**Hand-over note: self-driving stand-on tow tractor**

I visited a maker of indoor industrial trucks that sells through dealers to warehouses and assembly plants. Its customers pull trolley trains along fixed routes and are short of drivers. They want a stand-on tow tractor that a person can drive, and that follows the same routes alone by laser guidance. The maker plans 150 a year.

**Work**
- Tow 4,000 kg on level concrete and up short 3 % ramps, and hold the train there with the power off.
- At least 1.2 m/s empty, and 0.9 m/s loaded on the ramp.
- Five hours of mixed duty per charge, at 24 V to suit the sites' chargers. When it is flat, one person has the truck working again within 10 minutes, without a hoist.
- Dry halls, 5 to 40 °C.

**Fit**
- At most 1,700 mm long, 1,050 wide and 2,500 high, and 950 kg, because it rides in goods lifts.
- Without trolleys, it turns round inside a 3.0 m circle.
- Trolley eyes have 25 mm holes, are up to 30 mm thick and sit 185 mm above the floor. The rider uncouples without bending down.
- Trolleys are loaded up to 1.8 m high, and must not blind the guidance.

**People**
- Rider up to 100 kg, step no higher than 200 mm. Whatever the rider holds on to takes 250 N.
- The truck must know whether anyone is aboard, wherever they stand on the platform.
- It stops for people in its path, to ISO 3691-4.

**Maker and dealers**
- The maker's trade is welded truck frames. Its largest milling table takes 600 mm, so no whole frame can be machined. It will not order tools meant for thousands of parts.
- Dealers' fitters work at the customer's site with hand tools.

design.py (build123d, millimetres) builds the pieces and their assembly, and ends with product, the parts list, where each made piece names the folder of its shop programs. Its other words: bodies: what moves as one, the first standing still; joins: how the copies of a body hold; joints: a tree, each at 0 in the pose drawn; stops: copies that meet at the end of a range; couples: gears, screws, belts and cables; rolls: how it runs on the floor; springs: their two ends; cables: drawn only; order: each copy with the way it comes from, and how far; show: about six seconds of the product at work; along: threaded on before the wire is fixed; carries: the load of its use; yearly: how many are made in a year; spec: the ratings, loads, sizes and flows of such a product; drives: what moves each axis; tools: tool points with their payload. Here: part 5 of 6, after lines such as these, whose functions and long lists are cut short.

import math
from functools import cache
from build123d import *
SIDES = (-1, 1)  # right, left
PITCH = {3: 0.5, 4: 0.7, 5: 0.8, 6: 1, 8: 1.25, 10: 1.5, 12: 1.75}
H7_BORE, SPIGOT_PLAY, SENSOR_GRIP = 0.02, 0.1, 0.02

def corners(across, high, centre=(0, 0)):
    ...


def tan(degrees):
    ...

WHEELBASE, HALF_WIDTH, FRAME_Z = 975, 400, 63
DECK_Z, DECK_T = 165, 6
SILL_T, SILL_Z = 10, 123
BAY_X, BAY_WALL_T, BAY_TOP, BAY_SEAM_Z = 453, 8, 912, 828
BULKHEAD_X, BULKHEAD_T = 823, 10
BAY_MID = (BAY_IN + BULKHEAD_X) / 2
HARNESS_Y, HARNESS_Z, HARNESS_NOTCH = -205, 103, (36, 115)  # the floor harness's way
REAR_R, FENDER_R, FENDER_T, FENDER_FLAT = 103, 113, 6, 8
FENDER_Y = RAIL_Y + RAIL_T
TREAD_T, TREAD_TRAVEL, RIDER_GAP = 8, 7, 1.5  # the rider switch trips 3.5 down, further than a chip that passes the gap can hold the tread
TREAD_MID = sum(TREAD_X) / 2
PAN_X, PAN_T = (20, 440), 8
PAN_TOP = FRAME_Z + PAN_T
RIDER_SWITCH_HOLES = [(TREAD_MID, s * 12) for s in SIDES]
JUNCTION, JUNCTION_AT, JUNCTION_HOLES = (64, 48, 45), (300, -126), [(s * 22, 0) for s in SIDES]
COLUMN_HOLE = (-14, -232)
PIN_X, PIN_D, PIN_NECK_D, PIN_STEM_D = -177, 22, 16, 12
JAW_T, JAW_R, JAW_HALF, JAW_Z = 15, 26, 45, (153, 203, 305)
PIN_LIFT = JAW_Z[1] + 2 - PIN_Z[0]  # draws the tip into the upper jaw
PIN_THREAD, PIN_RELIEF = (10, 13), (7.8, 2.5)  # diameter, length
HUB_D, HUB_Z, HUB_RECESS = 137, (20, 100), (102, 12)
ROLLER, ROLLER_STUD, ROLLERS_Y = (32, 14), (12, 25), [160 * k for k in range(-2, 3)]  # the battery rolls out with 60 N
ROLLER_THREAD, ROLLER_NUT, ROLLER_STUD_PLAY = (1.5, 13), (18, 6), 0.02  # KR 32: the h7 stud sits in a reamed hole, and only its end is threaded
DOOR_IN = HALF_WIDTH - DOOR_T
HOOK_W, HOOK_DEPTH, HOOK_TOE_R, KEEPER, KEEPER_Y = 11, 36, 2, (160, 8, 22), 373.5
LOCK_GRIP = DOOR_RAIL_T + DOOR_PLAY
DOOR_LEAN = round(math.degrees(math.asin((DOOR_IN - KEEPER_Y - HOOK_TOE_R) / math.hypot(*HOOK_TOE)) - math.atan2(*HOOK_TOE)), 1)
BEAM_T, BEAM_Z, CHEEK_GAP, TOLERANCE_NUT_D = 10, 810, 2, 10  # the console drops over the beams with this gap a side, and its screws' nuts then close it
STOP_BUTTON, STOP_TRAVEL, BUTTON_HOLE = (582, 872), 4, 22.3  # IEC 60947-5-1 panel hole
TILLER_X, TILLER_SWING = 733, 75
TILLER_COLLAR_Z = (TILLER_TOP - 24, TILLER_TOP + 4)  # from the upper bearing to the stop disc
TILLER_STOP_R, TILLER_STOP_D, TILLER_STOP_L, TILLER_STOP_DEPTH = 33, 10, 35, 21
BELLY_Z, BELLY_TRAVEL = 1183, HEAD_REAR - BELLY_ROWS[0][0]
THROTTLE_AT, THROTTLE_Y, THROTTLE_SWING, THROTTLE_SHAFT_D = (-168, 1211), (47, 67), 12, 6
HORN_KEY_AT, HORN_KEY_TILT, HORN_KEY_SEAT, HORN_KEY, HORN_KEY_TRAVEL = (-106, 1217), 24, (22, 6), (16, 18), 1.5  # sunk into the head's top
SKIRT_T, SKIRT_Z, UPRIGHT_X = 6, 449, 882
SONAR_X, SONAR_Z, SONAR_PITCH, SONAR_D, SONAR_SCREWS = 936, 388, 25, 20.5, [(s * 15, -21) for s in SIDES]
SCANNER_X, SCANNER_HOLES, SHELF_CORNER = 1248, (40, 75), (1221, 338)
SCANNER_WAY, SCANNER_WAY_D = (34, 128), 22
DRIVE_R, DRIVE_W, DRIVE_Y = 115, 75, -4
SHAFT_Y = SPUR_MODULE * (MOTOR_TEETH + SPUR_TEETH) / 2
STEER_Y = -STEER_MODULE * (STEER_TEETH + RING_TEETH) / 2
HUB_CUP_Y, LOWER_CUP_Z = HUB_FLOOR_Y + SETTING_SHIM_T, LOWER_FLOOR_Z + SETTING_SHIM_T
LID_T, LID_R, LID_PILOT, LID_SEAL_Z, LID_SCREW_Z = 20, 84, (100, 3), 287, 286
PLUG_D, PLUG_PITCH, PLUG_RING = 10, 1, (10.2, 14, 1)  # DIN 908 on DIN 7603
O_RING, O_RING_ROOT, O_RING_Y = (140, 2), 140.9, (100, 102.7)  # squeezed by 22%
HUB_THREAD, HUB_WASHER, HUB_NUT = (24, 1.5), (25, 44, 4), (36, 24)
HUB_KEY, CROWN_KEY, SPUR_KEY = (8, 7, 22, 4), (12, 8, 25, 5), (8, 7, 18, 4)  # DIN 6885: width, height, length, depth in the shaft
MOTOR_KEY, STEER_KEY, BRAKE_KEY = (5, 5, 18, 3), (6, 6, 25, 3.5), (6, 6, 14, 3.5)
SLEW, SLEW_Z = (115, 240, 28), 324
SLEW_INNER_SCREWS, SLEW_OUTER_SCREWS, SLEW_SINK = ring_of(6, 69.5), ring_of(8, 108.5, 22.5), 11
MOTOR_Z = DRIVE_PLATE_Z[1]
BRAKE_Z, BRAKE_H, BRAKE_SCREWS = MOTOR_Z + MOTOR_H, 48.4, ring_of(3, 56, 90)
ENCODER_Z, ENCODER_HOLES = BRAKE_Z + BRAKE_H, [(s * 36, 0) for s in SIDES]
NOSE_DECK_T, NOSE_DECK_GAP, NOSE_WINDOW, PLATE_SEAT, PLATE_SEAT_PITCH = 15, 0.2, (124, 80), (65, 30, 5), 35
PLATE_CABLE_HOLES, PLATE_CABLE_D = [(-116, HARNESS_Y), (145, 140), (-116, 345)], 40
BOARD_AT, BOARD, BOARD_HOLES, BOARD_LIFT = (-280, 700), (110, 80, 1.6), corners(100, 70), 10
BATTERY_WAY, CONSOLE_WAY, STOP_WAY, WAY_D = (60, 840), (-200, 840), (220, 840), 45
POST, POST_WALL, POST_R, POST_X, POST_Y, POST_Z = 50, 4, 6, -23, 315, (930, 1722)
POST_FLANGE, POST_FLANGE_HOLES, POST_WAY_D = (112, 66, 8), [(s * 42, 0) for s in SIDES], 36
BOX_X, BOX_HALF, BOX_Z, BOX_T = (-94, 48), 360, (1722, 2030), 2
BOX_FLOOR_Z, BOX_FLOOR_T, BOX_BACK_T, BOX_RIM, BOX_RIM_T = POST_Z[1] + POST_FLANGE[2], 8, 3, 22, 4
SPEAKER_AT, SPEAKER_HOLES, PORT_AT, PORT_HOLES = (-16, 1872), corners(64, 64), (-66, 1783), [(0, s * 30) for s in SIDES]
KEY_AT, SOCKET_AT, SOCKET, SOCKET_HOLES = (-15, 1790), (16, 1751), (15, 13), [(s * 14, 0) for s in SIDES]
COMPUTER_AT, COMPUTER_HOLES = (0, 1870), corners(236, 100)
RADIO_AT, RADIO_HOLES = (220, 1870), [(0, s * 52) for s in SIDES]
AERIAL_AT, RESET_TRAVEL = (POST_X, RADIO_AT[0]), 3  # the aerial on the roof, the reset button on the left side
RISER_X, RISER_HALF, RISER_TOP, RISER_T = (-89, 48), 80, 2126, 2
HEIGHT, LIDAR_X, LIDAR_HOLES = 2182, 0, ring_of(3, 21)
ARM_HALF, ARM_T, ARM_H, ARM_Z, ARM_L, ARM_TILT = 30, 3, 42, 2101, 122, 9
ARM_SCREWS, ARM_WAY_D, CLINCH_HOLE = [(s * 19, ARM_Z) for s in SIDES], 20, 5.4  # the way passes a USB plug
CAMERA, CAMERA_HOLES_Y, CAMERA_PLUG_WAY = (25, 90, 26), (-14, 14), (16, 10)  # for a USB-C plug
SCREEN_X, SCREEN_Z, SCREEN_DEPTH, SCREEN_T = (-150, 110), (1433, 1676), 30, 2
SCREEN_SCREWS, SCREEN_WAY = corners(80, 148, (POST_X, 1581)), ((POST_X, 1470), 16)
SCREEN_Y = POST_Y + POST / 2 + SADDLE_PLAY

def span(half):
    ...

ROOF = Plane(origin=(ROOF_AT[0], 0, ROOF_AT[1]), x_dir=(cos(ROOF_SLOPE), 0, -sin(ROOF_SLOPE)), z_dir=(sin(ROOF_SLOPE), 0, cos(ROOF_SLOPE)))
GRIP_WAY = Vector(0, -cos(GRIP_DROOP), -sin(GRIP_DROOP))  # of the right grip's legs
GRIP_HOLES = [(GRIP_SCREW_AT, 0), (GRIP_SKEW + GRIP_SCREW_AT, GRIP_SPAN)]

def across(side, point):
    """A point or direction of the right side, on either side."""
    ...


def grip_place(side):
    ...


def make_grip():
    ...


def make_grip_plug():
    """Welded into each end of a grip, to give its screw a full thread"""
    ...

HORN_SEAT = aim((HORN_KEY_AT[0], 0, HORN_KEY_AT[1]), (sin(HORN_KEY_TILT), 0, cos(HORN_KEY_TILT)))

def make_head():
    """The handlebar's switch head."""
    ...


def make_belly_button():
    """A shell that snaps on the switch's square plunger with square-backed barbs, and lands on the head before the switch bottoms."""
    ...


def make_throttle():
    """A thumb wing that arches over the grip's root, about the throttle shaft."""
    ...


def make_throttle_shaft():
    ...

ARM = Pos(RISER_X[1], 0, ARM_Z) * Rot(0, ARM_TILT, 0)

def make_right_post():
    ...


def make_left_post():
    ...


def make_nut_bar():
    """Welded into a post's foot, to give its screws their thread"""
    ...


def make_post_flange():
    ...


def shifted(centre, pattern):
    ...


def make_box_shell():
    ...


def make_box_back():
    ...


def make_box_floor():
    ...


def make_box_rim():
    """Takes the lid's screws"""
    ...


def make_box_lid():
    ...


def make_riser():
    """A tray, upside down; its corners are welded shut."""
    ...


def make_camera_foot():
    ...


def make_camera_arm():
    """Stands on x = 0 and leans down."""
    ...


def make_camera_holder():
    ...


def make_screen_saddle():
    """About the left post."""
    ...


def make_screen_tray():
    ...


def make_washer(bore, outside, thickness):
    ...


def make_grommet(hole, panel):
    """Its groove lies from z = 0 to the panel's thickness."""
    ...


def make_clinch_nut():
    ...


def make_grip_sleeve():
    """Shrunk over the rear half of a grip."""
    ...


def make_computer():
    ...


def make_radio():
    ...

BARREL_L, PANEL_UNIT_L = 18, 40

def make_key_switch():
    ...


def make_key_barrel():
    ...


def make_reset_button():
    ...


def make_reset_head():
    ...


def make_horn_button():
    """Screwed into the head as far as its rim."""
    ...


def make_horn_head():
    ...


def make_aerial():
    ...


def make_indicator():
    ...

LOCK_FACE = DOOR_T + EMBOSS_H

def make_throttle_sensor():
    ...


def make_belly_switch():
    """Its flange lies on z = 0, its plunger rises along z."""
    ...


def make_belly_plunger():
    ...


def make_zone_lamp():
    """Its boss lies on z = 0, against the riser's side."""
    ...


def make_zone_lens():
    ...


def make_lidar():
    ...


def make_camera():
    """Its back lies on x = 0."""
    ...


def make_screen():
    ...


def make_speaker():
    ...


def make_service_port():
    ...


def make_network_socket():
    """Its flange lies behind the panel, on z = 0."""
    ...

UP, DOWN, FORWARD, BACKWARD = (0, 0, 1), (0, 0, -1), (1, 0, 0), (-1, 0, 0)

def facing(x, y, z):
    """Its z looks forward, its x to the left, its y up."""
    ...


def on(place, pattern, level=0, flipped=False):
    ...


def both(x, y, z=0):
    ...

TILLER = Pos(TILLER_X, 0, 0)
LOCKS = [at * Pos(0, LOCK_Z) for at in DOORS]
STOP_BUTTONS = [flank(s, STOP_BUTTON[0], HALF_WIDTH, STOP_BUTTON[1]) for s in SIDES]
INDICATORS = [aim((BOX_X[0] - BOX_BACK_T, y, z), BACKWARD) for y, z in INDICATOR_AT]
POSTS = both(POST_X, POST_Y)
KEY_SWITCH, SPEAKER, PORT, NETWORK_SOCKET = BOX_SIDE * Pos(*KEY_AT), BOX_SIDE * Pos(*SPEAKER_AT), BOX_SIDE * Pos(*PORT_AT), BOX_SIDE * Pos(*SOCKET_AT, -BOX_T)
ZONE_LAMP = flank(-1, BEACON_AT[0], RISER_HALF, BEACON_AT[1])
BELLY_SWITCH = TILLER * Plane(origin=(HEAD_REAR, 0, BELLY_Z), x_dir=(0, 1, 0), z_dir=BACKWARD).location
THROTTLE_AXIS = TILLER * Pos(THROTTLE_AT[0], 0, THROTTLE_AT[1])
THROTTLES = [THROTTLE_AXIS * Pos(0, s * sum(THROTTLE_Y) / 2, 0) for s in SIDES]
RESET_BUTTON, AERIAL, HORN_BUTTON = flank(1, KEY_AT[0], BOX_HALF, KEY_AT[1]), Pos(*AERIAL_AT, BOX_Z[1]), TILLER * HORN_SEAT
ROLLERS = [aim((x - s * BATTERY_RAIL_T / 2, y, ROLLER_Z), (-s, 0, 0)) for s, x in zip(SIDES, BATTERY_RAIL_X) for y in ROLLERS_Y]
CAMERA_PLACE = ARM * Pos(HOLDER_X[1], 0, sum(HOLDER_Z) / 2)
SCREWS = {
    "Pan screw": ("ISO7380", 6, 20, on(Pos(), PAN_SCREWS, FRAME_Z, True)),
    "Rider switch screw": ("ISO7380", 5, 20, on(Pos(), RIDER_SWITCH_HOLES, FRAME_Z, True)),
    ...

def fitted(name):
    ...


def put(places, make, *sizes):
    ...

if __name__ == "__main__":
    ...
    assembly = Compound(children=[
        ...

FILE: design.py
        TILLER * make_head(),  # Handlebar head-1
        *fitted("Head screw"),  # Head screw
        *put([TILLER * grip_place(s) for s in SIDES], make_grip),  # Grip
        *put([TILLER * grip_place(s) for s in SIDES], make_grip_sleeve),  # Grip sleeve
        *put([TILLER * grip_place(s) * Pos(*hole) * Rot(0, 90, 0) for s in SIDES for hole in GRIP_HOLES], make_grip_plug),  # Grip plug
        *fitted("Grip screw"),  # Grip screw
        TILLER * make_throttle_sensor(),  # Throttle sensor-1
        THROTTLE_AXIS * Rot(90, 0, 0) * Pos(0, 0, -12) * make_washer(THROTTLE_SHAFT_D - SENSOR_GRIP, 12, 24),  # Throttle sensor rotor-1
        THROTTLE_AXIS * Rot(90, 0, 0) * make_throttle_shaft(),  # Throttle shaft-1
        *put(THROTTLES, make_throttle),  # Throttle
        *fitted("Throttle screw"),  # Throttle screw
        BELLY_SWITCH * make_belly_switch(),  # Belly switch-1
        BELLY_SWITCH * make_belly_plunger(),  # Belly plunger-1
        *fitted("Belly switch screw"),  # Belly switch screw
        TILLER * make_belly_button(),  # Belly button-1
        HORN_BUTTON * make_horn_button(),  # Horn button-1
        HORN_BUTTON * make_horn_head(),  # Horn button head-1
        POSTS[0] * make_right_post(),  # Right post-1
        POSTS[1] * make_left_post(),  # Left post-1
        *put([at * Pos(0, 0, POST_Z[1]) for at in POSTS], make_post_flange),  # Post flange
        *put([at * Pos(POST_WALL - POST / 2, 0) for at in POSTS], make_nut_bar),  # Nut bar
        *fitted("Post screw"),  # Post screw
        POSTS[1] * make_screen_saddle(),  # Screen saddle-1
        *fitted("Saddle screw"),  # Saddle screw
        Pos(0, SCREEN_Y, 0) * make_screen_tray(),  # Screen tray-1
        Pos(0, SCREEN_Y, 0) * make_screen(),  # Touch screen-1
        *fitted("Screen screw"),  # Screen screw
        Pos() * make_box_shell(),  # Box shell-1
        Pos(BOX_X[0], 0, 0) * make_box_back(),  # Box back-1
        Pos(0, 0, BOX_FLOOR_Z) * make_box_floor(),  # Box floor-1
        Pos(BOX_X[1], 0, 0) * make_box_rim(),  # Box rim-1
        Pos() * make_riser(),  # Riser-1
        *put(on(facing(RISER_X[1], 0, 0), ARM_SCREWS, -RISER_T, True), make_clinch_nut),  # Clinch nut
        *fitted("Box screw"),  # Box screw
        Pos(BOX_X[1], 0, 0) * make_box_lid(),  # Box lid-1
        *fitted("Box lid screw"),  # Box lid screw
        facing(BOX_X[0], *COMPUTER_AT) * make_computer(),  # Navigation computer-1
        facing(BOX_X[0], *RADIO_AT) * make_radio(),  # Radio-1
        *fitted("Computer screw"),  # Computer screw
        SPEAKER * make_speaker(),  # Speaker-1
        PORT * make_service_port(),  # Service port-1
        *fitted("Fitting screw"),  # Fitting screw
        KEY_SWITCH * make_key_switch(),  # Key switch-1
        KEY_SWITCH * make_key_barrel(),  # Key barrel-1
        RESET_BUTTON * make_reset_button(),  # Reset button-1
        RESET_BUTTON * make_reset_head(),  # Reset button head-1
        AERIAL * make_aerial(),  # Aerial-1
        NETWORK_SOCKET * make_network_socket(),  # Network socket-1
        *fitted("Socket screw"),  # Socket screw
        *put(INDICATORS, make_indicator),  # Indicator
        Pos(LIDAR_X, 0, RISER_TOP) * make_lidar(),  # Lidar-1
        *fitted("Lidar screw"),  # Lidar screw
        ZONE_LAMP * make_zone_lamp(),  # Zone lamp-1
        ZONE_LAMP * make_zone_lens(),  # Zone lens-1
        *fitted("Zone lamp screw"),  # Zone lamp screw
        facing(RISER_X[1] - RISER_T, 0, ARM_Z) * make_grommet(ARM_WAY_D, RISER_T + ARM_T),  # Riser grommet-1
        Pos(RISER_X[1], 0, ARM_Z) * make_camera_foot(),  # Camera foot-1
        *put(both(RISER_X[1], ARM_HALF - ARM_T / 2, ARM_Z), make_camera_arm),  # Camera arm
        *fitted("Arm screw"),  # Arm screw
        ARM * make_camera_holder(),  # Camera holder-1
        *fitted("Holder screw"),  # Holder screw
        CAMERA_PLACE * make_camera(),  # Depth camera-1
        *fitted("Camera screw"),  # Camera screw
    ])


# ---------------------------------------------------------------- Product

BLACK, BLUE, ZINC, STEEL = "#2b2b2b paint", "#2a7ad6 paint", "zinc steel", "ground steel"
S235, S355, DC01 = "mild steel S235", "structural steel S355", "steel DC01"
MADE = [
    (S235, BLACK, "Bay floor, Sill, Bay wall, Bulkhead, Battery rail, Battery guide, Door rail, Bay beam, Rail, Rear beam, Deck, Fender, Backrest shell, Post pad, Backrest panel, "
                  "Backrest top, Hitch box, Hitch jaw, Hitch tube, Hitch top, Nose deck, Plate seat, Gusset, Skirt, Hood rest, Hood bracket, Stop bar, Door hook, Hub cap, Floor pan, Tread plate, "
                  "Tread pin, Bumper carrier, Bumper bracket, Bumper stay, Visor, Column plate, Stop lug, Hook keeper, Shelf tab, Rope hook"),
    (S235, BLUE, "Shelf, Shelf lip, Right post, Left post, Post flange, Nut bar, Box floor"),
    (S235, ZINC, "Bearing spacer, Drive plate, Handlebar housing, Stop disc, Gear lid"),
    (S235, "#161616 paint", "Grip, Grip plug"),
    (S355, BLACK, "Stub axle"),
    (S355, ZINC, "Handlebar shaft"),
    (DC01, BLACK, "Door, Bay cover, Cheek, Camera foot, Camera arm, Camera holder, Upright plate"),
    (DC01, "#3a3434 paint", "Screen saddle, Screen tray"),
    (DC01, BLUE, "Box shell, Box back, Box rim, Box lid, Riser"),
    ("steel C45", ZINC, "Hitch pin"),
    ("steel C45", "blackened steel", "Wheel flange, Ring gear, Steering pinion"),
    ("alloy steel 42CrMo4", STEEL, "Hub shaft"),
    ("case-hardening steel 16MnCr5", STEEL, "Spur gear, Motor pinion"),
    ("stainless steel 303", "stainless steel", "Throttle shaft"),
    ("spring steel", ZINC, "Hitch spring, Tread spring, Friction spring"),
    ("cast iron", BLACK, "Rear hub"),
    ("ductile iron", "grey paint", "Gear housing"),
    ("cast iron", "grey paint", "Gear cover"),
    ("aluminium 5052-H32", "aluminium", "Heat plate"),
    ("ABS", BLUE, "Hood, Pedestal"),
    ("ABS", "#2b2b2b plastic", "Backrest cap, Pedestal boss"),
    ("aluminium A356", "#4a4a4a paint", "Handlebar head"),
    ("PA12", BLUE, "Belly button, Throttle"),
    ("PA12", "#2b2b2b plastic", "Board cover, Slot cup"),
    ("acetal (POM)", "white plastic", "Friction washer"),
    ("rubber", "#303030 rubber", "Mat"),
    ("foam", "black foam", "Back pad"),
    ("FR4", "green", "Interface board"),
]


def thread(size, start, end, male=False, pitch=None):
    return {"male": male, "d": size, "pitch": pitch or PITCH[size], "from": list(start), "to": list(end)}


def tapped(size, pattern, levels):
    return [thread(size, (u, v, levels[0]), (u, v, levels[1])) for u, v in pattern]


def unit(name, material, finish, grams, threads=()):
    return {"bought": name, "material": material, "finish": finish, "grams": grams, **({"threads": threads} if threads else {})}


def pair(name, material, finish, **grams):
    return {piece.replace("_", " "): unit(name, material, finish, weight) for piece, weight in grams.items()}


def key_unit(key, grams):
    return unit("parallel key DIN 6885 A %d x %d x %d" % key[:3], "steel C45", "steel", grams)


BEARING_STEEL = "bearing steel 100Cr6"
BARREL = [thread(22, (0, 0, 0), (0, 0, -BARREL_L), True, 1.5)]
TRACTION = "AC induction traction motor 24 V 2.5 kW, 2400 rpm, 10 N m, with thermal cut-out"
STEER_SERVO = "brushless servo gear motor 24 V 400 W, planetary 60:1, 50 rpm, 68 N m, multi-turn absolute encoder"
SLEWING = "crossed roller slewing bearing 115 x 240 x 28, sealed, outer ring tapped"
E_STOP, CAM_LOCK = "emergency stop button 22 mm, 45 mm head, twist release, 2 NC", "quarter-turn lock 19 mm with detents, square 8"
KEY_SELECTOR, DRIVE_WHEEL = "key selector 22 mm, off, manual, automatic, with an on contact and two contacts for each mode", "polyurethane drive wheel 230 x 75, five holes, 900 kg"
BRAKE, PLUG_THREAD = "fail-safe motor brake 24 V 25 W, 16 N m, back tapped for an encoder", [thread(PLUG_D, (0, 0, 0), (0, 0, -8), True, PLUG_PITCH)]
SPOT_LAMP, ZONE_LIGHT = "blue spot lamp 24 V 10 W, LED, IP67", "zone lamp 24 V 9 W, LED, IP67"
RESET_KEY, HORN_PUSH = "push button 22 mm, flush, spring return, 1 NO", "sealed push button 16 mm, spring return, 1 NO"
TRACK_ROLLER = "stud track roller KR 32, 32 x 14, stud 12 x 25 with M12 x 1.5, sealed"
BOUGHT = {
    "Battery": unit("LiFePO4 traction battery 24 V 205 Ah, 65 kg of cells in a ballasted steel case of 195 kg, with BMS protection, fuse and thermistor", "steel", "dark grey paint", 260000),
    "Battery plug": unit("battery connector 350 A, two poles and four pilot contacts for CAN, keyed, with pull handle", "PC", "red plastic", 550),
    "Roller stud": unit(TRACK_ROLLER, BEARING_STEEL, STEEL, 60, [thread(ROLLER_STUD[0], (0, 0, ROLLER_THREAD[1] - ROLLER_STUD[1]), (0, 0, -ROLLER_STUD[1]), True, ROLLER_THREAD[0])]),
    "Roller": unit(TRACK_ROLLER, BEARING_STEEL, STEEL, 53),
    "Roller nut": unit("thin nut ISO 8675 M12 x 1.5", "steel", ZINC, 8, [thread(ROLLER_STUD[0], (0, 0, 0), (0, 0, ROLLER_NUT[1]), pitch=ROLLER_THREAD[0])]),
    "Battery buffer": unit("self-adhesive rubber buffer 30 x 8", "rubber", "black rubber", 6),
    "Door lock": unit(CAM_LOCK, "zinc", "black paint", 24, [thread(19, (0, 0, LOCK_FACE), (0, 0, 0.1 - LOCK_GRIP), True, 1)]),
    "Lock barrel": unit(CAM_LOCK, "zinc", "black paint", 16, tapped(5, [(0, 0)], (-LOCK_GRIP - 2.8, -1))),
    "Lock nut": unit("lock nut M19 x 1 for a cam lock", "steel", ZINC, 4, [thread(19, (0, 0, 0), (0, 0, 4), pitch=1)]),
    "Lock tongue": unit("lock tongue 35 x 3, square 8", "steel", ZINC, 18),
    "Rear tyre": unit("press-on polyurethane tyre 206 x 77 x 130 on a steel band", "polyurethane", "#e0b020 plastic", 2500),
    **pair("ball bearing 6207-2RS, 35 x 72 x 17", BEARING_STEEL, STEEL, Wheel_bearing_outer_ring=200, Wheel_bearing_inner_ring=90),
    "Axle nut": unit("self-locking slotted shaft nut M35 x 1.5, 52 x 11", "steel", ZINC, 85, [thread(35, (0, 0, 0), (0, 0, 11), pitch=1.5)]),
    "Rider switch": unit("inductive safety sensor 24 V, 40 x 40, range 5, two tested outputs, PL d", "PBT-GF30", "yellow plastic", 150, tapped(5, [(0, y) for x, y in RIDER_SWITCH_HOLES], (0, 14))),
    "Side mat": unit("pressure-sensitive safety mat 334 x 162 x 11, four-wire, lead through its underside", "rubber", "black rubber", 900),
    "Junction box": unit("sealed junction box 64 x 48 x 45, four glands, M4 inserts in its base", "PA6-GF30", "black plastic", 90, tapped(4, JUNCTION_HOLES, (0, 12))),
    "Eye nut": unit("small eye nut M10", "stainless steel 304", "stainless steel", 35, tapped(PIN_THREAD[0], [(0, 0)], (0, PIN_THREAD[1] + 1))),
    "Pull rope": unit("wire rope 4 mm, 7 x 19, 1.1 m", "stainless steel 316", "stainless steel", 70),
    "Rope clip": unit("wire rope clip 4 mm", "stainless steel 316", "stainless steel", 12),
    "Shaft seal": unit("rotary shaft seal 35 x 52 x 7, type A, nbr", "rubber", "black rubber", 18),
    **pair("taper roller bearing 30207, 35 x 72 x 18.25", BEARING_STEEL, STEEL, Hub_bearing_cup=110, Hub_bearing_cone=220),
    **pair("taper roller bearing 30205, 25 x 52 x 16.25", BEARING_STEEL, STEEL, Cover_bearing_cup=50, Cover_bearing_cone=100),
    **pair("taper roller bearing 32006, 30 x 55 x 17", BEARING_STEEL, STEEL, Lower_bearing_cup=55, Lower_bearing_cone=115),
    **pair("taper roller bearing 30204, 20 x 47 x 15.25", BEARING_STEEL, STEEL, Upper_bearing_cup=42, Upper_bearing_cone=82),
    "Bevel pinion": unit("bevel pinion shaft of a lapped spiral set, module 3, 8 teeth, case-hardened", "case-hardening steel 16MnCr5", STEEL, 590),
    "Crown wheel": unit("crown wheel of a lapped spiral set, module 3, 47 teeth, case-hardened", "case-hardening steel 16MnCr5", STEEL, 1700),
    "Spur key": key_unit(SPUR_KEY, 7), "Crown key": key_unit(CROWN_KEY, 17), "Hub key": key_unit(HUB_KEY, 9),
    "Motor key": key_unit(MOTOR_KEY, 3.5), "Brake key": key_unit(BRAKE_KEY, 4), "Steering key": key_unit(STEER_KEY, 7),
    "Upper shim": unit("hardened support washer 20 x 32 x 3", "spring steel", "steel", 11),  # both are picked by thickness to set the bearings' play
    "Crown shim": unit("hardened support washer 25 x 42 x 2", "spring steel", "steel", 14),
    "Backlash shim": unit("shim ring DIN 988 56 x 72 x 1", "spring steel", "steel", 12.5),
    "Depth shim": unit("shim ring DIN 988 45 x 55 x 1", "spring steel", "steel", 6),
    "Hub washer": unit("hardened washer ISO 7089 M24, 25 x 44 x 4", "steel", ZINC, 32),
    "Hub nut": unit("all-metal lock nut ISO 10513 M24 x 1.5, class 10", "steel", ZINC, 125, [thread(HUB_THREAD[0], (0, 0, 0), (0, 0, HUB_NUT[1]), pitch=HUB_THREAD[1])]),
    "Oil plug": unit("screw plug DIN908 M10x1, steel, hexagon socket 5", "steel", ZINC, 7.3, PLUG_THREAD),
    "Breather": unit("gearbox breather M10x1 with splash baffle", "brass", "brass", 22, PLUG_THREAD),
    "Sealing ring": unit("flat sealing ring DIN 7603 10 x 14 x 1, copper, for M10", "copper", "copper", 0.64),
    "O-ring": {"bought": "ORING %dx%d" % O_RING, "material": "rubber NBR"},
    "Clinch nut": {"bought": "CLINCH M4"},
    "Tolerance nut": unit("self-adjusting tolerance nut M4, knurled for a 10 mm hole, closes 0 to 4 mm", "steel", ZINC, 8, tapped(4, [(0, 0)], (BEAM_T + CHEEK_GAP, -2))),
    "Drive rim": unit(DRIVE_WHEEL, "cast iron", "grey paint", 4000),
    "Drive tyre": unit(DRIVE_WHEEL, "polyurethane", "#e0b020 plastic", 1600),
    "Lid dowel": {"bought": "ISO2338 8x28"},
    "Stop pin": {"bought": f"ISO2338 {TILLER_STOP_D}x{TILLER_STOP_L}"},
    "Slewing ring inner": unit(SLEWING, BEARING_STEEL, STEEL, 2830),
    "Slewing ring outer": unit(SLEWING, BEARING_STEEL, STEEL, 3970, tapped(8, SLEW_OUTER_SCREWS, (SLEW[2], 0))),
    "Traction motor": unit(TRACTION, "steel", "dark grey paint", 20000, tapped(6, BRAKE_SCREWS, (BRAKE_Z, BRAKE_Z - 16))),
    "Traction rotor": unit(TRACTION, "steel", "steel", 8000),
    "Motor circlip": unit("shaft circlip DIN 471 15 x 1, groove 14.3 x 1.1", "spring steel", "blackened steel", 0.718) | {"flexible": True},
    "Steering circlip": unit("shaft circlip DIN 471 22 x 1.2, groove 21 x 1.3", "spring steel", "blackened steel", 1.535) | {"flexible": True},
    "Handlebar circlip": unit("shaft circlip DIN 471 25 x 1.2, groove 23.9 x 1.3", "spring steel", "blackened steel", 1.838) | {"flexible": True},
    "Brake": unit(BRAKE, "steel", ZINC, 2345, tapped(4, ENCODER_HOLES, (BRAKE_H, BRAKE_H - 10))),
    "Brake disc": unit(BRAKE, "steel", ZINC, 255),
    **pair("hollow-shaft incremental safety encoder 24 V, 1024 lines, two separate outputs, 12 mm bore", "aluminium", "black paint", Encoder=150, Encoder_rotor=30),
    "Steering motor": unit(STEER_SERVO, "aluminium", "black paint", 5500),
    "Steering shaft": unit(STEER_SERVO, "steel", "steel", 500),
    **{name + " grommet": unit(f"open cable grommet {hole} x {hole - 5}, groove {panel}", "rubber", "black rubber", grams) | {"flexible": True}
       for name, hole, panel, grams in (("Bulkhead", WAY_D, BULKHEAD_T, 8), ("Skirt", SCANNER_WAY_D, SKIRT_T, 3), ("Deck", POST_WAY_D, DECK_T, 5), ("Riser", ARM_WAY_D, RISER_T + ARM_T, 2),
                                        ("Harness", POST_WAY_D, BAY_WALL_T, 6), ("Plate", PLATE_CABLE_D, NOSE_DECK_T, 8))},
    "Traction inverter": unit("AC motor controller 24 V 250 A, CAN, safe torque off, key input with precharge", "aluminium", "black plastic", 2800),
    "Steering drive": unit("servo drive 24 V 60 A, CAN, safe torque off, safe angle output, key input with precharge", "aluminium", "black plastic", 900),
    "Contactor": unit("sealed main contactor 24 V 400 A with mirror contact and terminal boots", "PA6-GF30", "grey plastic", 700),
    "Main fuse": unit("fuse 250 A in a covered holder", "PA6-GF30", "white plastic", 90),
    "Steering fuse": unit("fuse 63 A in a covered holder", "PA6-GF30", "white plastic", 45),
    "Control fuse": unit("fuse 15 A in a covered holder", "PA6-GF30", "white plastic", 45),
    "Converter": unit("isolated DC converter 24 V to 24 V, 200 W, fused", "aluminium", "aluminium", 500),
    "Safety relay": unit("programmable safety relay 24 V 6 W, PL e, 28 inputs, speed and analogue monitoring, 6 safe outputs of 2 A, CAN", "PA6", "yellow plastic", 650),
    "Key relay": unit("sealed relay box 24 V 20 A with three fused outputs", "PA6", "black plastic", 120),
    "Horn": unit("electronic horn 24 V 6 W, 100 dB", "ABS", "black plastic", 110),
    "Horn button": unit(HORN_PUSH, "aluminium", "black paint", 7, [thread(HORN_KEY[0], (0, 0, 0), (0, 0, -12), True, 1)]),
    "Horn button head": unit(HORN_PUSH, "aluminium", "black paint", 2),
    "Reset button": unit(RESET_KEY, "PA6", "black plastic", 22, BARREL),
    "Reset button head": unit(RESET_KEY, "PA6", "blue plastic", 3),
    "Aerial": unit("low dome aerial for Wi-Fi and 5G, 80 x 15, M22 stud", "ABS", "black plastic", 90, BARREL),
    "Grip sleeve": unit("rubber grip sleeve for 28 mm tube, 1 mm wall", "rubber", "#3a3a3a rubber", 18) | {"flexible": True},
    "Standoff": unit("hexagon standoff M3 x 10, male and female", "brass", "brass", 2, [thread(3, (0, 0, 0), (0, 0, -6), True), thread(3, (0, 0, BOARD_LIFT), (0, 0, BOARD_LIFT - 7))]),
    "Sonar": unit("ultrasonic distance sensor 24 V, two transducers", "aluminium", "aluminium", 70, tapped(4, SONAR_SCREWS, (0, -10))),
    "Safety edge": unit("pressure-sensitive safety edge 28 x 24, 1.65 m, two-wire", "rubber EPDM", "#262626 rubber", 900),
    "Safety scanner": unit("safety laser scanner 24 V 5 W, 180 degrees, PL d, 8 switched sets of protective and warning fields", "PC", "black plastic", 600, tapped(5, corners(*SCANNER_HOLES), (0, -12))),
    "Levelling washer": unit("rubber spring washer 5.3 x 14 x 4.5, nbr, 90 Shore A", "rubber", "black rubber", 0.8) | {"flexible": True},
    "Spot lamp": unit(SPOT_LAMP, "aluminium", "#151515 paint", 450, [thread(8, (0, 0, 0), (0, 0, -20), True)]),
    "Spot lens": unit(SPOT_LAMP, "PC", "clear", 18),
    "Lamp washer": unit("large washer ISO 7093 M8, 8.4 x 24 x 2", "steel", ZINC, 6),
    **pair("large washer ISO 7093 M6, 6.4 x 18 x 1.6", "steel", "blackened steel", Hood_washer=3, Tyre_washer=3, Bumper_washer=3),
    "Visor washer": unit("large washer ISO 7093 M4, 4.3 x 12 x 1", "steel", ZINC, 0.8),
    "Lamp nut": {"bought": "ISO4032 M8"},
    "Stop button": unit(E_STOP, "PA6", "black plastic", 40, BARREL),
    "Stop button head": unit(E_STOP, "PA6", "#f02828 plastic", 16),
    "Panel nut": unit("fixing ring M22 x 1.5", "PA6", "grey plastic", 3, [thread(22, (0, 0, 0), (0, 0, 5), pitch=1.5)]),
    "Handlebar bearing outer ring": {"bought": "BEARING 6005"},
    "Handlebar bearing inner ring": {"bought": "BEARING 6005"},
    **pair("hollow-shaft angle sensor 25 mm, two channels, 5 V", "aluminium", "black plastic", Angle_sensor=110, Angle_sensor_rotor=25),
    **pair("Hall throttle sensor 5 V, two channels, spring-centred, 6 mm bore, +-12 degrees", "PA6", "black plastic", Throttle_sensor=25, Throttle_sensor_rotor=4),
    **pair("plunger safety switch 24 V, 2 NC, spring return, trips at 2 mm of 5", "PA6", "black plastic", Belly_switch=30, Belly_plunger=5),
    "Touch screen": unit("touch panel 24 V 12 W, 10 inch", "aluminium", "black glass", 1800, [thread(4, (x, SCREEN_T, z), (x, SCREEN_T + 10, z)) for x, z in SCREEN_SCREWS]),
    "Navigation computer": unit("navigation controller 24 V 30 W, Ethernet and two CAN ports, 220 x 132 x 50", "aluminium", "dark grey paint", 1500),
    "Radio": unit("Wi-Fi and 5G client with network switch, 24 V 8 W", "aluminium", "aluminium", 350),
    "Speaker": unit("voice unit 24 V 10 W, 80 x 80", "ABS", "#858585 plastic", 220, tapped(4, SPEAKER_HOLES, (0, 9))),
    "Service port": unit("service port with flap, USB and CAN, 40 x 82", "PA6", "#2e2e2e plastic", 60, tapped(4, PORT_HOLES, (0, 7))),
    "Key switch": unit(KEY_SELECTOR, "PA6", "black plastic", 45, BARREL),
    "Key barrel": unit(KEY_SELECTOR, "zinc", "chrome", 20),
    "Network socket": unit("panel socket RJ45", "PA6", "black plastic", 12, tapped(3, SOCKET_HOLES, (0, -8))),
    "Indicator": unit("flat signal lamp 22 mm, amber, LED 24 V 1 W", "PC", "orange plastic", 15, BARREL),
    "Lidar": unit("navigation lidar 24 V 7 W, 360 degrees", "aluminium", BLUE, 280, tapped(4, LIDAR_HOLES, (0, 10))),
    "Zone lamp": unit(ZONE_LIGHT, "aluminium", "#1c1c1c paint", 320, tapped(6, [(0, 0)], (0, 14))),
    "Zone lens": unit(ZONE_LIGHT, "PC", "white plastic", 9),
    "Depth camera": unit("depth camera 5 V 3 W, USB", "aluminium", "aluminium", 120, [thread(3, (0, y, 0), (8, y, 0)) for y in CAMERA_HOLES_Y]),
}
DARK_SCREWS = ("Hub cap screw", "Cap screw", "Post screw", "Cheek screw", "Hood screw", "Sonar screw", "Bumper screw", "Socket screw", "Saddle screw", "Screen screw", "Head screw", "Grip screw",
               "Column screw", "Upright screw")
PIECES = {name: {"folder": name.lower().replace(" ", "_"), "material": material, "finish": finish} for material, finish, names in MADE for name in names.split(", ")}
PIECES |= {"Shelf rest": PIECES["Hood rest"]} | BOUGHT

PIECES |= {name: {"bought": f"{standard} M{size}x{length}", **({"finish": "blackened steel"} if name in DARK_SCREWS else {})}
           for name, (standard, size, length, places) in SCREWS.items()}


def each(name, *numbers):
    """Copies by name: those numbered, else all of a screw's, else the first."""
    numbers = numbers or range(1, len(SCREWS[name][3]) + 1 if name in SCREWS else 2)
    return [f"{name}-{n}" for n in numbers]


def these(names):
    return [copy for name in names.split(", ") for copy in ([name] if name[-1].isdigit() or name[0] == "@" else each(name))]


def joined(how, *pairs):
    return [[a, b, how] for first, others in pairs for a in these(first) for b in these(others)]


def step(names, way, travel, **more):
    return {"put": these(names) if isinstance(names, str) else names, "from": [round(v, 5) for v in way], "travel": travel, **more}


def along(names, *moves):
    return {"put": these(names), "path": [list(move) for move in moves]}


def first(names):
    return {"put": these(names)}


def group(name, *steps):
    return {"group": name, "steps": list(steps)}


def mount(name, way, travel):
    return step(["@" + name], way, travel)


def driven(name, *numbers):
    """Steps that drive a kind of screw, each along its own axis."""
    *kind, length, places = SCREWS[name]
    ways = {}
    for n in numbers or range(1, len(places) + 1):
        ways.setdefault(tuple(round(v, 5) + 0 for v in Plane(places[n - 1]).z_dir), []).append(n)
    return [step(each(name, *copies), way, length + SUNK.get(name, 5)) for way, copies in ways.items()]


SUNK = {"Grip screw": 45, "Head screw": 20, "Gear lid screw": 15, "Inner ring screw": 15, "Outer ring screw": 560, "Wheel bolt": 25, "Plate screw": 90}
RIGHT, LEFT, OUT_OF_BOX = (0, -1, 0), (0, 1, 0), (170, 0, 0)
OUTWARD, FLANKS = {1: RIGHT, 2: LEFT}, {1: "right", 2: "left"}
ROOF_UP = tuple(ROOF.z_dir)
ROOF_DOWN = tuple(-ROOF.z_dir)
ARM_AHEAD = tuple(Plane(ARM).x_dir)


def rear_wheel_steps(n):
    out, inward, three = OUTWARD[n], OUTWARD[3 - n], range(3 * n - 2, 3 * n + 1)
    bearing = lambda k: f"Wheel bearing outer ring-{2 * n - k}, Wheel bearing inner ring-{2 * n - k}"
    return [group(f"rear wheel {n}", first(f"Rear hub-{n}"), step(f"Rear tyre-{n}", inward, 90), step(each("Tyre washer", *three), inward, 10), *driven("Tyre screw", *three),
                  step(bearing(1), inward, 30), step(f"Bearing spacer-{n}", out, 70), step(bearing(0), out, 40),
                  step(f"Hub cap-{n}", out, 20), *driven("Hub cap screw", *range(4 * n - 3, 4 * n + 1))),
            mount(f"rear wheel {n}", out, 110), step(f"Axle nut-{n}", out, 20)]


def grip_steps(n):
    out = across(SIDES[n - 1], GRIP_WAY)
    return [group(f"grip {n}", first(f"Grip-{n}"), step(each("Grip plug", 2 * n - 1, 2 * n), -out, 30), {"put": [f"Grip sleeve-{n}"], "along": f"Grip-{n}"}), mount(f"grip {n}", out, 60)]


def door_steps(n):
    out, inward = OUTWARD[n], OUTWARD[3 - n]
    return [group(f"door {n}", first(f"Door-{n}"), step(each("Door hook", 2 * n - 1, 2 * n), inward, 20), step(f"Door lock-{n}, Lock barrel-{n}", out, 25), step(f"Lock nut-{n}", inward, 25),
                  step(f"Lock tongue-{n}", inward, 15), *driven("Tongue screw", n)),
            {"put": [f"@door {n}"], "path": [[0, 0, HOOK_DEPTH + 2], [60 * v for v in out]]}]


ORDER = [
    # The chassis is welded in a jig, then coated
    first("Bay floor"), step("Battery rail-1, Battery rail-2", UP, 30), step("Sill-1", RIGHT, 30), step("Sill-2", LEFT, 30), step("Bay wall", UP, 120), step("Bulkhead", FORWARD, 30),
    step("Battery guide-1, Battery guide-2", UP, 550), step(each("Stop lug", 1, 2, 3, 4), UP, 350), step("Hook keeper-1, Hook keeper-2", UP, 850),
    *[step(f"Door rail-{n}, Bay beam-{n}", OUTWARD[n], 30) for n in (1, 2)],
    step("Rail-1, Rail-2", BACKWARD, 30), *[step(f"Stub axle-{n}", OUTWARD[n], 130) for n in (1, 2)], step("Rear beam", UP, 170), step("Deck", UP, 80),
    *[step(f"Fender-{n}", OUTWARD[n], 120) for n in (1, 2)], step("Backrest shell", UP, 200), step("Post pad-1, Post pad-2", FORWARD, 120), step("Backrest panel", FORWARD, 60), step("Backrest top", UP, 20), step("Rope hook", BACKWARD, 30),
    group("hitch", first("Hitch box"), step("Hitch jaw-1, Hitch jaw-2", BACKWARD, 20), step("Hitch tube", UP, 20), step("Hitch top", BACKWARD, 60)), mount("hitch", BACKWARD, 30),
    step("Nose deck", FORWARD, 30), step(each("Plate seat", 1, 2, 3), UP, 20), step("Gusset-1, Gusset-2", FORWARD, 200), step("Skirt", FORWARD, 350), step("Hood rest-1, Hood rest-2, Hood rest-3", UP, 40),
    step("Hood bracket-1, Hood bracket-2", UP, 80), step("Shelf tab-1, Shelf tab-2, Shelf rest", FORWARD, 120),
    step("Drive plate", UP, 580), *driven("Plate screw"), *[step(f"Upright plate-{n}", OUTWARD[n], 10) for n in (1, 2)], *driven("Upright screw"), *driven("Column screw"),
    step(each("Bulkhead grommet", 1, 2, 3, 4), FORWARD, 15), step("Skirt grommet", FORWARD, 12), step("Deck grommet", DOWN, 110), step("Harness grommet-1", BACKWARD, 15),
    step(each("Plate grommet", 1, 2, 3), UP, 25), step(each("Tolerance nut", 1, 2, 3), LEFT, 20), step(each("Tolerance nut", 4, 5, 6), RIGHT, 20),
    *rear_wheel_steps(1), *rear_wheel_steps(2),
    group("tread", first("Tread plate"), step(each("Tread pin", 1, 2, 3, 4), DOWN, 20), step("Mat", UP, 10)), mount("tread", DOWN, 120), step(each("Tread spring", 1, 2, 3, 4), DOWN, 100),
    group("pan", first("Floor pan"), step("Rider switch", UP, 10), *driven("Rider switch screw"), step("Junction box", UP, 10), *driven("Junction screw")), mount("pan", DOWN, 100), *driven("Pan screw"),
    step("Side mat-1, Side mat-2", UP, 30),
    group("pin", first("Hitch pin"), step("Hitch spring", UP, 120)), mount("pin", DOWN, 200), step("Eye nut", UP, 20),
    {"put": each("Pull rope"), "in_place": "threaded"}, {"put": each("Rope clip", 1, 2, 3, 4), "in_place": "opened"},
    group("bumper", first("Bumper carrier"), step("Bumper bracket-1, Bumper bracket-2, Bumper stay", UP, 20), step("Safety edge", FORWARD, 450)), mount("bumper", FORWARD, 450),
    step(each("Bumper washer", 1, 2, 3, 4), UP, 25), *driven("Bumper screw"),
    group("shelf", first("Shelf"), step("Shelf lip", DOWN, 60), step(each("Levelling washer", 1, 2, 3, 4), DOWN, 60), step("Safety scanner", DOWN, 60), *driven("Scanner screw")),
    along("@shelf", (0, 0, 100), (360, 0, 0)), *driven("Shelf screw"), *[step(f"Sonar-{n}", OUTWARD[3 - n], 12, path=[[12 * v for v in OUTWARD[3 - n]], [0, 0, 120]]) for n in (1, 2)], *driven("Sonar screw"),
    group("gearbox", first("Gear housing"), step("Shaft seal-1", LEFT, 110), step("Backlash shim", LEFT, 100), step("Hub bearing cup", LEFT, 100), step("Depth shim", UP, 100), step("Lower bearing cup", UP, 100),
          group("upright shaft", first("Bevel pinion"), step("Lower bearing cone", DOWN, 70), step("Spur key", LEFT, 10), step("Spur gear", UP, 45), step("Upper shim", UP, 25), step("Upper bearing cone", UP, 20)),
          mount("upright shaft", UP, 135),
          group("hub shaft", first("Hub shaft"), step("Hub bearing cone", RIGHT, 100), step("Crown key", FORWARD, 10),
                step("Crown wheel", LEFT, 55), step("Crown shim", LEFT, 25), step("Cover bearing cone", LEFT, 20)),
          mount("hub shaft", LEFT, 180),
          group("gear cover", first("Gear cover"), step("Cover bearing cup", RIGHT, 25), step("O-ring", RIGHT, 10), step("Sealing ring-1", LEFT, 5), step("Oil plug-1", LEFT, 12)),
          mount("gear cover", LEFT, 40), *driven("Gear cover screw"),
          step("Sealing ring-2", RIGHT, 5), step("Oil plug-2", RIGHT, 12), step("Hub key", FORWARD, 90),
          step("Wheel flange", RIGHT, 70), step("Hub washer", RIGHT, 35), step("Hub nut", RIGHT, 35), step("Drive rim, Drive tyre", RIGHT, 90), *driven("Wheel bolt"),
          step("Lid dowel-1, Lid dowel-2", UP, 20), group("gear lid", first("Gear lid"), step("Upper bearing cup", DOWN, 20), step("Shaft seal-2", UP, 15)), mount("gear lid", UP, 30), *driven("Gear lid screw"),
          step("Sealing ring-3", FORWARD, 5), step("Breather", FORWARD, 12), step("Ring gear", UP, 10), step("Slewing ring inner, Slewing ring outer", UP, 10), *driven("Inner ring screw")),
    mount("gearbox", DOWN, 330), *driven("Outer ring screw"),
    group("power panel", first("Heat plate"), step("Traction inverter, Steering drive, Contactor, Main fuse, Steering fuse, Control fuse, Converter, Safety relay, Key relay, Horn", FORWARD, 10), *driven("Inverter screw"), *driven("Panel screw"),
          *driven("Small panel screw"), step(each("Standoff", 1, 2, 3, 4), FORWARD, 10), step("Interface board", FORWARD, 10), *driven("Board screw"), step("Board cover", FORWARD, 35), *driven("Board cover screw")),
    {"put": ["@power panel"], "path": [[120, 0, 0], [0, 0, 550]]}, along("Heat plate screw", (120, 0, 0), (0, 0, 550)),
    group("traction", first("Traction motor, Traction rotor"), step("Motor key", LEFT, 10), step("Motor pinion", DOWN, 60), step("Motor circlip", DOWN, 6), step("Brake key", LEFT, 10), step("Brake, Brake disc", UP, 30),
          *driven("Brake screw"), step("Encoder, Encoder rotor", UP, 25), *driven("Encoder screw")),
    {"put": ["@traction"], "path": [[0, 0, 135], [30, 0, 0], [0, 0, 560]]}, along("Motor screw", (0, 0, 280), (20, 0, 0), (0, 0, 300)),
    group("steering", first("Steering motor, Steering shaft"), step("Steering key", FORWARD, 10), step("Steering pinion", DOWN, 40), step("Steering circlip", DOWN, 6)), mount("steering", UP, 650), *driven("Steering screw"),
    step("Backrest cap", UP, 40), *driven("Cap screw"), step("Back pad", FORWARD, 50),
    *[s for n, post in enumerate(("Right post", "Left post"), 1) for s in (group(post, first(post), step(f"Nut bar-{n}", DOWN, 260), step(f"Post flange-{n}", UP, 10)), mount(post, UP, 300))], *driven("Post screw"),
    step("Screen saddle", RIGHT, 60), *driven("Saddle screw"), step("Screen tray", LEFT, 10), step("Touch screen", LEFT, 35), *driven("Screen screw"),
    group("box", first("Box shell"), step("Box back", BACKWARD, 10), step("Box floor", DOWN, 25), step("Box rim", FORWARD, 10),
          group("riser", first("Riser"), step("Clinch nut-1, Clinch nut-2", BACKWARD, 10)), mount("riser", UP, 10), step("Harness grommet-2, Harness grommet-3", DOWN, 15),
          step("Lidar", UP, 15), along("Lidar screw", (0, 0, -180), OUT_OF_BOX), step("Zone lamp, Zone lens", RIGHT, 10), step("Zone lamp screw", LEFT, 190),
          group("camera arm", first("Camera foot"), *[step(f"Camera arm-{n}", OUTWARD[n], 10) for n in (1, 2)]), mount("camera arm", FORWARD, 10), *driven("Arm screw"), step("Riser grommet", FORWARD, 10),
          group("camera", first("Camera holder"), step("Depth camera", ARM_AHEAD, 10), *driven("Camera screw")), mount("camera", ARM_AHEAD, 50), *driven("Holder screw"),
          step("Speaker, Service port", RIGHT, 30), along("Fitting screw", (0, 30, 0), OUT_OF_BOX), along("Network socket", (0, 30, 0), (0, 0, 15), OUT_OF_BOX), *driven("Socket screw"),
          step("Key switch, Key barrel", RIGHT, 45), along("Panel nut-3", (0, 45, 0), OUT_OF_BOX), step("Indicator-1, Indicator-2", BACKWARD, 45), step("Panel nut-4, Panel nut-5", FORWARD, 160),
          step("Reset button, Reset button head", LEFT, 45), along("Panel nut-6", (0, -45, 0), OUT_OF_BOX), step("Aerial", UP, 25), along("Panel nut-7", (0, 0, -45), OUT_OF_BOX),
          step("Navigation computer, Radio", FORWARD, 160), *driven("Computer screw"), step("Box lid", FORWARD, 10), *driven("Box lid screw")),
    mount("box", UP, 30), *driven("Box screw"),
    *[s for n, at in enumerate(ROLLERS, 1) for s in (step(f"Roller stud-{n}, Roller-{n}", Plane(at).z_dir, 30), step(f"Roller nut-{n}", -Plane(at).z_dir, 15))],
    step("Battery", RIGHT, 800), step("Battery plug", UP, 40),
    *[s for n in (1, 2) for s in (group(f"stop bar {n}", first(f"Stop bar-{n}"), step(each("Battery buffer", 2 * n - 1, 2 * n), OUTWARD[3 - n], 10)), mount(f"stop bar {n}", OUTWARD[n], 40))],
    *driven("Stop bar screw"), *door_steps(1), *door_steps(2),
    group("console", first("Bay cover"), step("Cheek-1", RIGHT, 10), step("Cheek-2", LEFT, 10), step("Column plate", DOWN, 90),
          *[s for n in (1, 2) for s in (step(f"Stop button-{n}, Stop button head-{n}", OUTWARD[n], 45), step(f"Panel nut-{n}", OUTWARD[3 - n], 45))],
          group("column", first("Handlebar housing"), step("Handlebar bearing outer ring-1, Handlebar bearing inner ring-1", DOWN, 15), step("Handlebar bearing outer ring-2, Handlebar bearing inner ring-2", UP, 40),
                step("Stop pin-1, Stop pin-2", UP, 25), step("Friction spring", UP, 30), step("Friction washer", UP, 15),
                group("shaft", first("Handlebar shaft"), step("Stop disc", UP, 80)), mount("shaft", UP, 160), step("Handlebar circlip", DOWN, 35)),
          mount("column", UP, 40), *driven("Housing screw"), step("Angle sensor, Angle sensor rotor", DOWN, 80), *driven("Angle sensor screw"),
          group("pedestal", first("Pedestal"), step(each("Pedestal boss", 1, 2, 3, 4), DOWN, 80)), mount("pedestal", UP, 200), *driven("Pedestal screw"),
          group("head", first("Handlebar head"), step("Throttle sensor, Throttle sensor rotor", BACKWARD, 60), step("Throttle shaft", RIGHT, 125),
                step("Throttle-1", RIGHT, 25), step("Throttle-2", LEFT, 25), *driven("Throttle screw"), *grip_steps(1), *grip_steps(2), *driven("Grip screw"),
                step("Belly switch, Belly plunger", BACKWARD, 25), *driven("Belly switch screw"), step("Belly button", BACKWARD, 30), step("Horn button, Horn button head", Plane(HORN_SEAT).z_dir, 30)),
          mount("head", UP, 50), *driven("Head screw")),
    mount("console", UP, 100), *driven("Cheek screw"),
    group("hood", first("Hood"), step("Slot cup", ROOF_DOWN, 25), step("Spot lamp, Spot lens", ROOF_UP, 25), step("Lamp washer", ROOF_DOWN, 25), step("Lamp nut", ROOF_DOWN, 25), step("Visor", ROOF_UP, 110),
          step(each("Visor washer", 1, 2, 3), ROOF_DOWN, 10), *driven("Visor screw")),
    mount("hood", UP, 500), step("Hood washer-1, Hood washer-2", ROOF_UP, 10), *driven("Hood screw"),
]

# Welds are MAG fillets, stitched on sheet under 4 mm.
# Every screw and nut of wheels, drive unit, hitch, handlebar and mast is set with medium thread lock, and the gear lid lies on anaerobic sealant
JOINS = [
    *joined("weld", ("Bay floor", "Battery rail-1, Battery rail-2, Hook keeper-1, Hook keeper-2, Sill-1, Sill-2, Bay wall, Bulkhead"), ("Bay wall, Bulkhead", "Sill-1, Sill-2, Door rail-1, Door rail-2, Bay beam-1, Bay beam-2"),
            ("Bay wall", "Battery guide-1, Stop lug-1, Stop lug-3, Rail-1, Rail-2, Deck"), ("Bulkhead", "Battery guide-2, Stop lug-2, Stop lug-4, Nose deck, Gusset-1, Gusset-2, Skirt, Hood bracket-1, Hood bracket-2"),
            *[(f"Rail-{n}", f"Stub axle-{n}, Rear beam, Deck, Fender-{n}, Backrest shell") for n in (1, 2)], *[(f"Sill-{n}", f"Deck, Fender-{n}") for n in (1, 2)],
            ("Backrest shell", "Rear beam, Deck, Fender-1, Fender-2, Post pad-1, Post pad-2, Backrest panel, Backrest top, Rope hook, Hitch box"), ("Backrest panel", "Deck"),
            ("Hitch box", "Hitch jaw-1, Hitch jaw-2, Hitch top"), ("Hitch tube", "Hitch jaw-2, Hitch top"),
            ("Nose deck", "Gusset-1, Gusset-2, Skirt, Plate seat-1, Plate seat-2, Plate seat-3"), ("Skirt", "Hood rest-1, Hood rest-2, Hood rest-3, Shelf tab-1, Shelf tab-2, Shelf rest"),
            ("Door-1", "Door hook-1, Door hook-2"), ("Door-2", "Door hook-3, Door hook-4"), ("Tread plate", "Tread pin-1, Tread pin-2, Tread pin-3, Tread pin-4"),
            ("Bumper carrier", "Bumper bracket-1, Bumper bracket-2, Bumper stay"), ("Shelf", "Shelf lip"), ("Bay cover", "Cheek-1, Cheek-2, Column plate"),
            ("Handlebar shaft", "Stop disc"), ("Grip-1", "Grip plug-1, Grip plug-2"), ("Grip-2", "Grip plug-3, Grip plug-4"),
            ("Right post", "Post flange-1, Nut bar-1"), ("Left post", "Post flange-2, Nut bar-2"), ("Box shell", "Box back, Box floor, Box rim, Riser"), ("Box back", "Box floor"),
            ("Camera foot", "Camera arm-1, Camera arm-2")),
    *joined("press", *[(f"Rear hub-{n}", f"Rear tyre-{n}, Wheel bearing outer ring-{2 * n - 1}, Wheel bearing outer ring-{2 * n}") for n in (1, 2)],
            ("Gear housing", "Shaft seal-1, Hub bearing cup, Lower bearing cup, Lid dowel-1, Lid dowel-2"), ("Gear lid", "Shaft seal-2, Upper bearing cup"), ("Gear cover", "Cover bearing cup"),
            ("Hub shaft", "Hub bearing cone, Cover bearing cone, Crown wheel, Wheel flange"), ("Bevel pinion", "Lower bearing cone, Upper bearing cone, Spur gear"), ("Traction rotor", "Motor pinion"),
            *[(f"Grip-{n}", f"Grip sleeve-{n}") for n in (1, 2)], *[(f"Bay beam-{(n + 2) // 3}", f"Tolerance nut-{n}") for n in range(1, 7)],
            ("Handlebar housing", "Handlebar bearing outer ring-1, Handlebar bearing outer ring-2, Stop pin-1, Stop pin-2"),
            ("Handlebar shaft", "Handlebar bearing inner ring-1, Handlebar bearing inner ring-2"), ("Riser", "Clinch nut-1, Clinch nut-2")),
    *joined("press", ("Battery", "Battery plug")),  # its sprung contacts latch it, and it pulls out by hand
    # Each sensor's rotor slides on and is then squeezed by its own clamping ring, which is not drawn
    *joined("press", ("Handlebar shaft", "Angle sensor rotor"), ("Throttle shaft", "Throttle sensor rotor"), ("Traction rotor", "Encoder rotor")),
    *joined("snap", ("Belly plunger", "Belly button")),
    *joined("glue", ("Bumper carrier", "Safety edge")),  # the edge clips into its own self-adhesive rail, drawn as one with it
    *joined("glue", ("Tread plate", "Mat"), ("Deck", "Side mat-1, Side mat-2"), ("Backrest panel", "Back pad"), ("Pedestal", "Pedestal boss-1, Pedestal boss-2, Pedestal boss-3, Pedestal boss-4"),
            ("Hood", "Slot cup"), ("Stop bar-1", "Battery buffer-1, Battery buffer-2"), ("Stop bar-2", "Battery buffer-3, Battery buffer-4")),
    *[["Battery-1", f"Roller-{n}", "rests"] for n in range(1, len(ROLLERS) + 1)],  # the rollers turn only while the battery is changed, and have no joints
    *joined("linked", ("Eye nut", "Pull rope")),
    *joined("clamp", ("Pull rope", "Rope clip-1, Rope clip-2, Rope clip-3, Rope clip-4")),  # each is a U-bolt, saddle and nuts, drawn and put on as one
]

BODIES = {
    "frame": these("Bay floor"),
    "steered": these("Gear housing, Shaft seal-1, Shaft seal-2, Hub bearing cup, Cover bearing cup, Lower bearing cup, Upper bearing cup, Gear cover, Gear cover screw, O-ring, Oil plug-1, Oil plug-2, Breather, "
                     "Sealing ring-1, Sealing ring-2, Sealing ring-3, Backlash shim, Depth shim, Lid dowel-1, Lid dowel-2, Gear lid, Gear lid screw, Ring gear, Slewing ring inner, Inner ring screw"),
    "drive wheel": these("Hub shaft, Hub bearing cone, Cover bearing cone, Crown key, Crown wheel, Crown shim, Hub key, Wheel flange, Hub washer, Hub nut, Drive rim, Drive tyre, Wheel bolt"),
    "upright shaft": these("Bevel pinion, Lower bearing cone, Upper bearing cone, Spur key, Spur gear, Upper shim"),
    "rotor": these("Traction rotor, Motor key, Motor pinion, Motor circlip, Brake key, Brake disc, Encoder rotor"),
    "steering pinion": these("Steering shaft, Steering key, Steering pinion, Steering circlip"),
    **{name: these(f"Rear hub-{n}, Rear tyre-{n}, Hub cap-{n}") + each("Wheel bearing outer ring", 2 * n - 1, 2 * n) + each("Hub cap screw", *range(4 * n - 3, 4 * n + 1))
       + each("Tyre washer", *range(3 * n - 2, 3 * n + 1)) + each("Tyre screw", *range(3 * n - 2, 3 * n + 1)) for n, name in enumerate(("right wheel", "left wheel"), 1)},
    "handlebar": these("Handlebar shaft, Handlebar bearing inner ring-1, Handlebar bearing inner ring-2, Handlebar circlip, Stop disc, Angle sensor rotor, Handlebar head, Head screw, Grip-1, Grip-2, "
                       "Grip sleeve-1, Grip sleeve-2, Grip screw, Throttle sensor, Belly switch, Belly switch screw, Horn button") + each("Grip plug", 1, 2, 3, 4),
    **{side + " door": these(f"Door-{n}, Door hook-{2 * n - 1}, Door hook-{2 * n}, Door lock-{n}, Lock nut-{n}") for n, side in FLANKS.items()},
    **{side + " latch": these(f"Lock barrel-{n}, Lock tongue-{n}, Tongue screw-{n}") for n, side in FLANKS.items()},
    **{side + " stop": these(f"Stop button head-{n}") for n, side in FLANKS.items()},
    "key": these("Key barrel"),
    "reset": these("Reset button head"),
    "horn": these("Horn button head"),
    "throttle": these("Throttle shaft, Throttle sensor rotor, Throttle-1, Throttle-2, Throttle screw"),
    "belly button": these("Belly plunger, Belly button"),
    "tread": these("Tread plate, Mat") + each("Tread pin", 1, 2, 3, 4),
    "hitch pin": these("Hitch pin, Eye nut, Pull rope") + each("Rope clip", 1, 2, 3, 4),
}


def joint(name, kind, parent, child, at, axis, limits=None, **more):
    return {"name": name, "type": kind, "on": parent, "moves": child, "at": list(at), "axis": list(axis), **({"range": list(limits)} if limits else {}), **more}


JOINTS = [
    joint("steering", "hinge", "frame", "steered", (WHEELBASE, 0, SLEW_Z + SLEW[2] / 2), UP, span(90)),
    joint("drive wheel", "hinge", "steered", "drive wheel", (WHEELBASE, HUB_CUP_Y + 8, DRIVE_R), LEFT),
    joint("upright shaft", "hinge", "steered", "upright shaft", (WHEELBASE, SHAFT_Y, LOWER_CUP_Z + 8), UP),
    joint("rotor", "hinge", "steered", "rotor", (WHEELBASE, 0, LID_SEAL_Z + 2), UP),  # it turns in the fixed motor's own bearings, on the steering axis
    joint("steering pinion", "hinge", "frame", "steering pinion", (WHEELBASE, STEER_Y, MOTOR_Z), UP),
    *[joint(name, "hinge", "frame", name, (0, s * (FENDER_Y + sum(HUB_Z) / 2), REAR_R), LEFT) for s, name in zip(SIDES, ("right wheel", "left wheel"))],
    joint("handlebar", "hinge", "frame", "handlebar", (TILLER_X, 0, TILLER_COLLAR_Z[0] - 6), UP, span(TILLER_SWING), holds_by=["Friction washer-1", "Stop disc-1"]),
    joint("throttle", "hinge", "handlebar", "throttle", THROTTLE_AXIS.position, LEFT, span(THROTTLE_SWING), holds_by=["Throttle sensor-1", "Throttle sensor rotor-1"]),
    joint("belly button", "slide", "handlebar", "belly button", BELLY_SWITCH.position, FORWARD, (0, BELLY_TRAVEL), holds_by=["Belly switch-1", "Belly plunger-1"]),
    *[joint(side + " door", "hinge", "frame", side + " door", (BAY_MID, s * DOOR_IN, SILL_Z), (-s, 0, 0), (0, DOOR_LEAN), after={side + " latch": 90}, lifts_off=True,
            holds_by=[f"Lock tongue-{n}", f"Door rail-{n}"]) for s, (n, side) in zip(SIDES, FLANKS.items())],
    *[joint(side + " latch", "hinge", side + " door", side + " latch", LOCKS[n - 1].position, OUTWARD[n], (0, 90), holds_by=[f"Door lock-{n}", f"Lock barrel-{n}"]) for n, side in FLANKS.items()],
    *[joint(side + " stop", "slide", "frame", side + " stop", STOP_BUTTONS[n - 1].position, OUTWARD[3 - n], (0, STOP_TRAVEL), holds_by=[f"Stop button-{n}", f"Stop button head-{n}"]) for n, side in FLANKS.items()],
    joint("key", "hinge", "frame", "key", KEY_SWITCH.position, RIGHT, span(45), holds_by=["Key switch-1", "Key barrel-1"]),
    joint("reset", "slide", "frame", "reset", RESET_BUTTON.position, RIGHT, (0, RESET_TRAVEL), holds_by=["Reset button-1", "Reset button head-1"]),
    joint("horn", "slide", "handlebar", "horn", HORN_BUTTON.position, -Plane(HORN_SEAT).z_dir, (0, HORN_KEY_TRAVEL), holds_by=["Horn button-1", "Horn button head-1"]),
    joint("tread", "slide", "frame", "tread", (TREAD_MID, 0, PAN_TOP), DOWN, (0, TREAD_TRAVEL)),
    joint("hitch pin", "slide", "frame", "hitch pin", (PIN_X, 0, JAW_Z[1]), UP, (0, PIN_LIFT)),
]


def cable(diameter, colour, *corners, on_handlebar=0):
    """Runs straight from corner to corner and bends at 3.3 diameters; its first corners may turn with the handlebar."""
    spots, through = [Vector(corner) for corner in corners], []
    legs = [(b - a).normalized() for a, b in zip(spots, spots[1:])]
    for k, spot in enumerate(spots):
        ways = legs[max(k - 1, 0):k + 1]
        reach = max(3.3 * diameter * tan(ways[0].get_angle(ways[-1]) / 2), 5) if len(ways) == 2 else 0
        for sign, way in zip(SIDES, ways):
            through.append(["handlebar" if k < on_handlebar else "frame", [round(v, 2) for v in spot + way * sign * reach], [round(v, 4) for v in way]])
    return {"d": diameter, "finish": colour + " rubber", "through": through}


def terminals(x, middle, *patterns):
    return {name: Vector(x, middle[0] + u, middle[1] + v) for pattern in patterns for name, (u, v) in pattern.items()}


def out_of(terminal, x):
    """Leaves a terminal forward, as far as x."""
    return terminal, Vector(x, terminal.Y, terminal.Z)


def into(terminal, x):
    return out_of(terminal, x)[::-1]


def link(start, end, x, *between):
    """From one terminal to another, at the level x."""
    return *out_of(start, x), *between, *into(end, x)


def floor_run(y, w):
    """One lane of the floor harness: down through the nose's deck, back under battery and platform, and up the backrest into the right post."""
    x, lane, z, (u, v) = WHEELBASE + PLATE_CABLE_HOLES[0][0] + w, HARNESS_Y + y, HARNESS_Z - w, shifted(COLUMN_HOLE, [(-w, y)])[0]
    return (x, lane, 470), (x, lane, z), (PAN_X[1] - 40, lane, z), (u, v, z), (u, v, POST_Z[0] - 160), (POST_X - w, y - POST_Y, POST_Z[0] - 30)
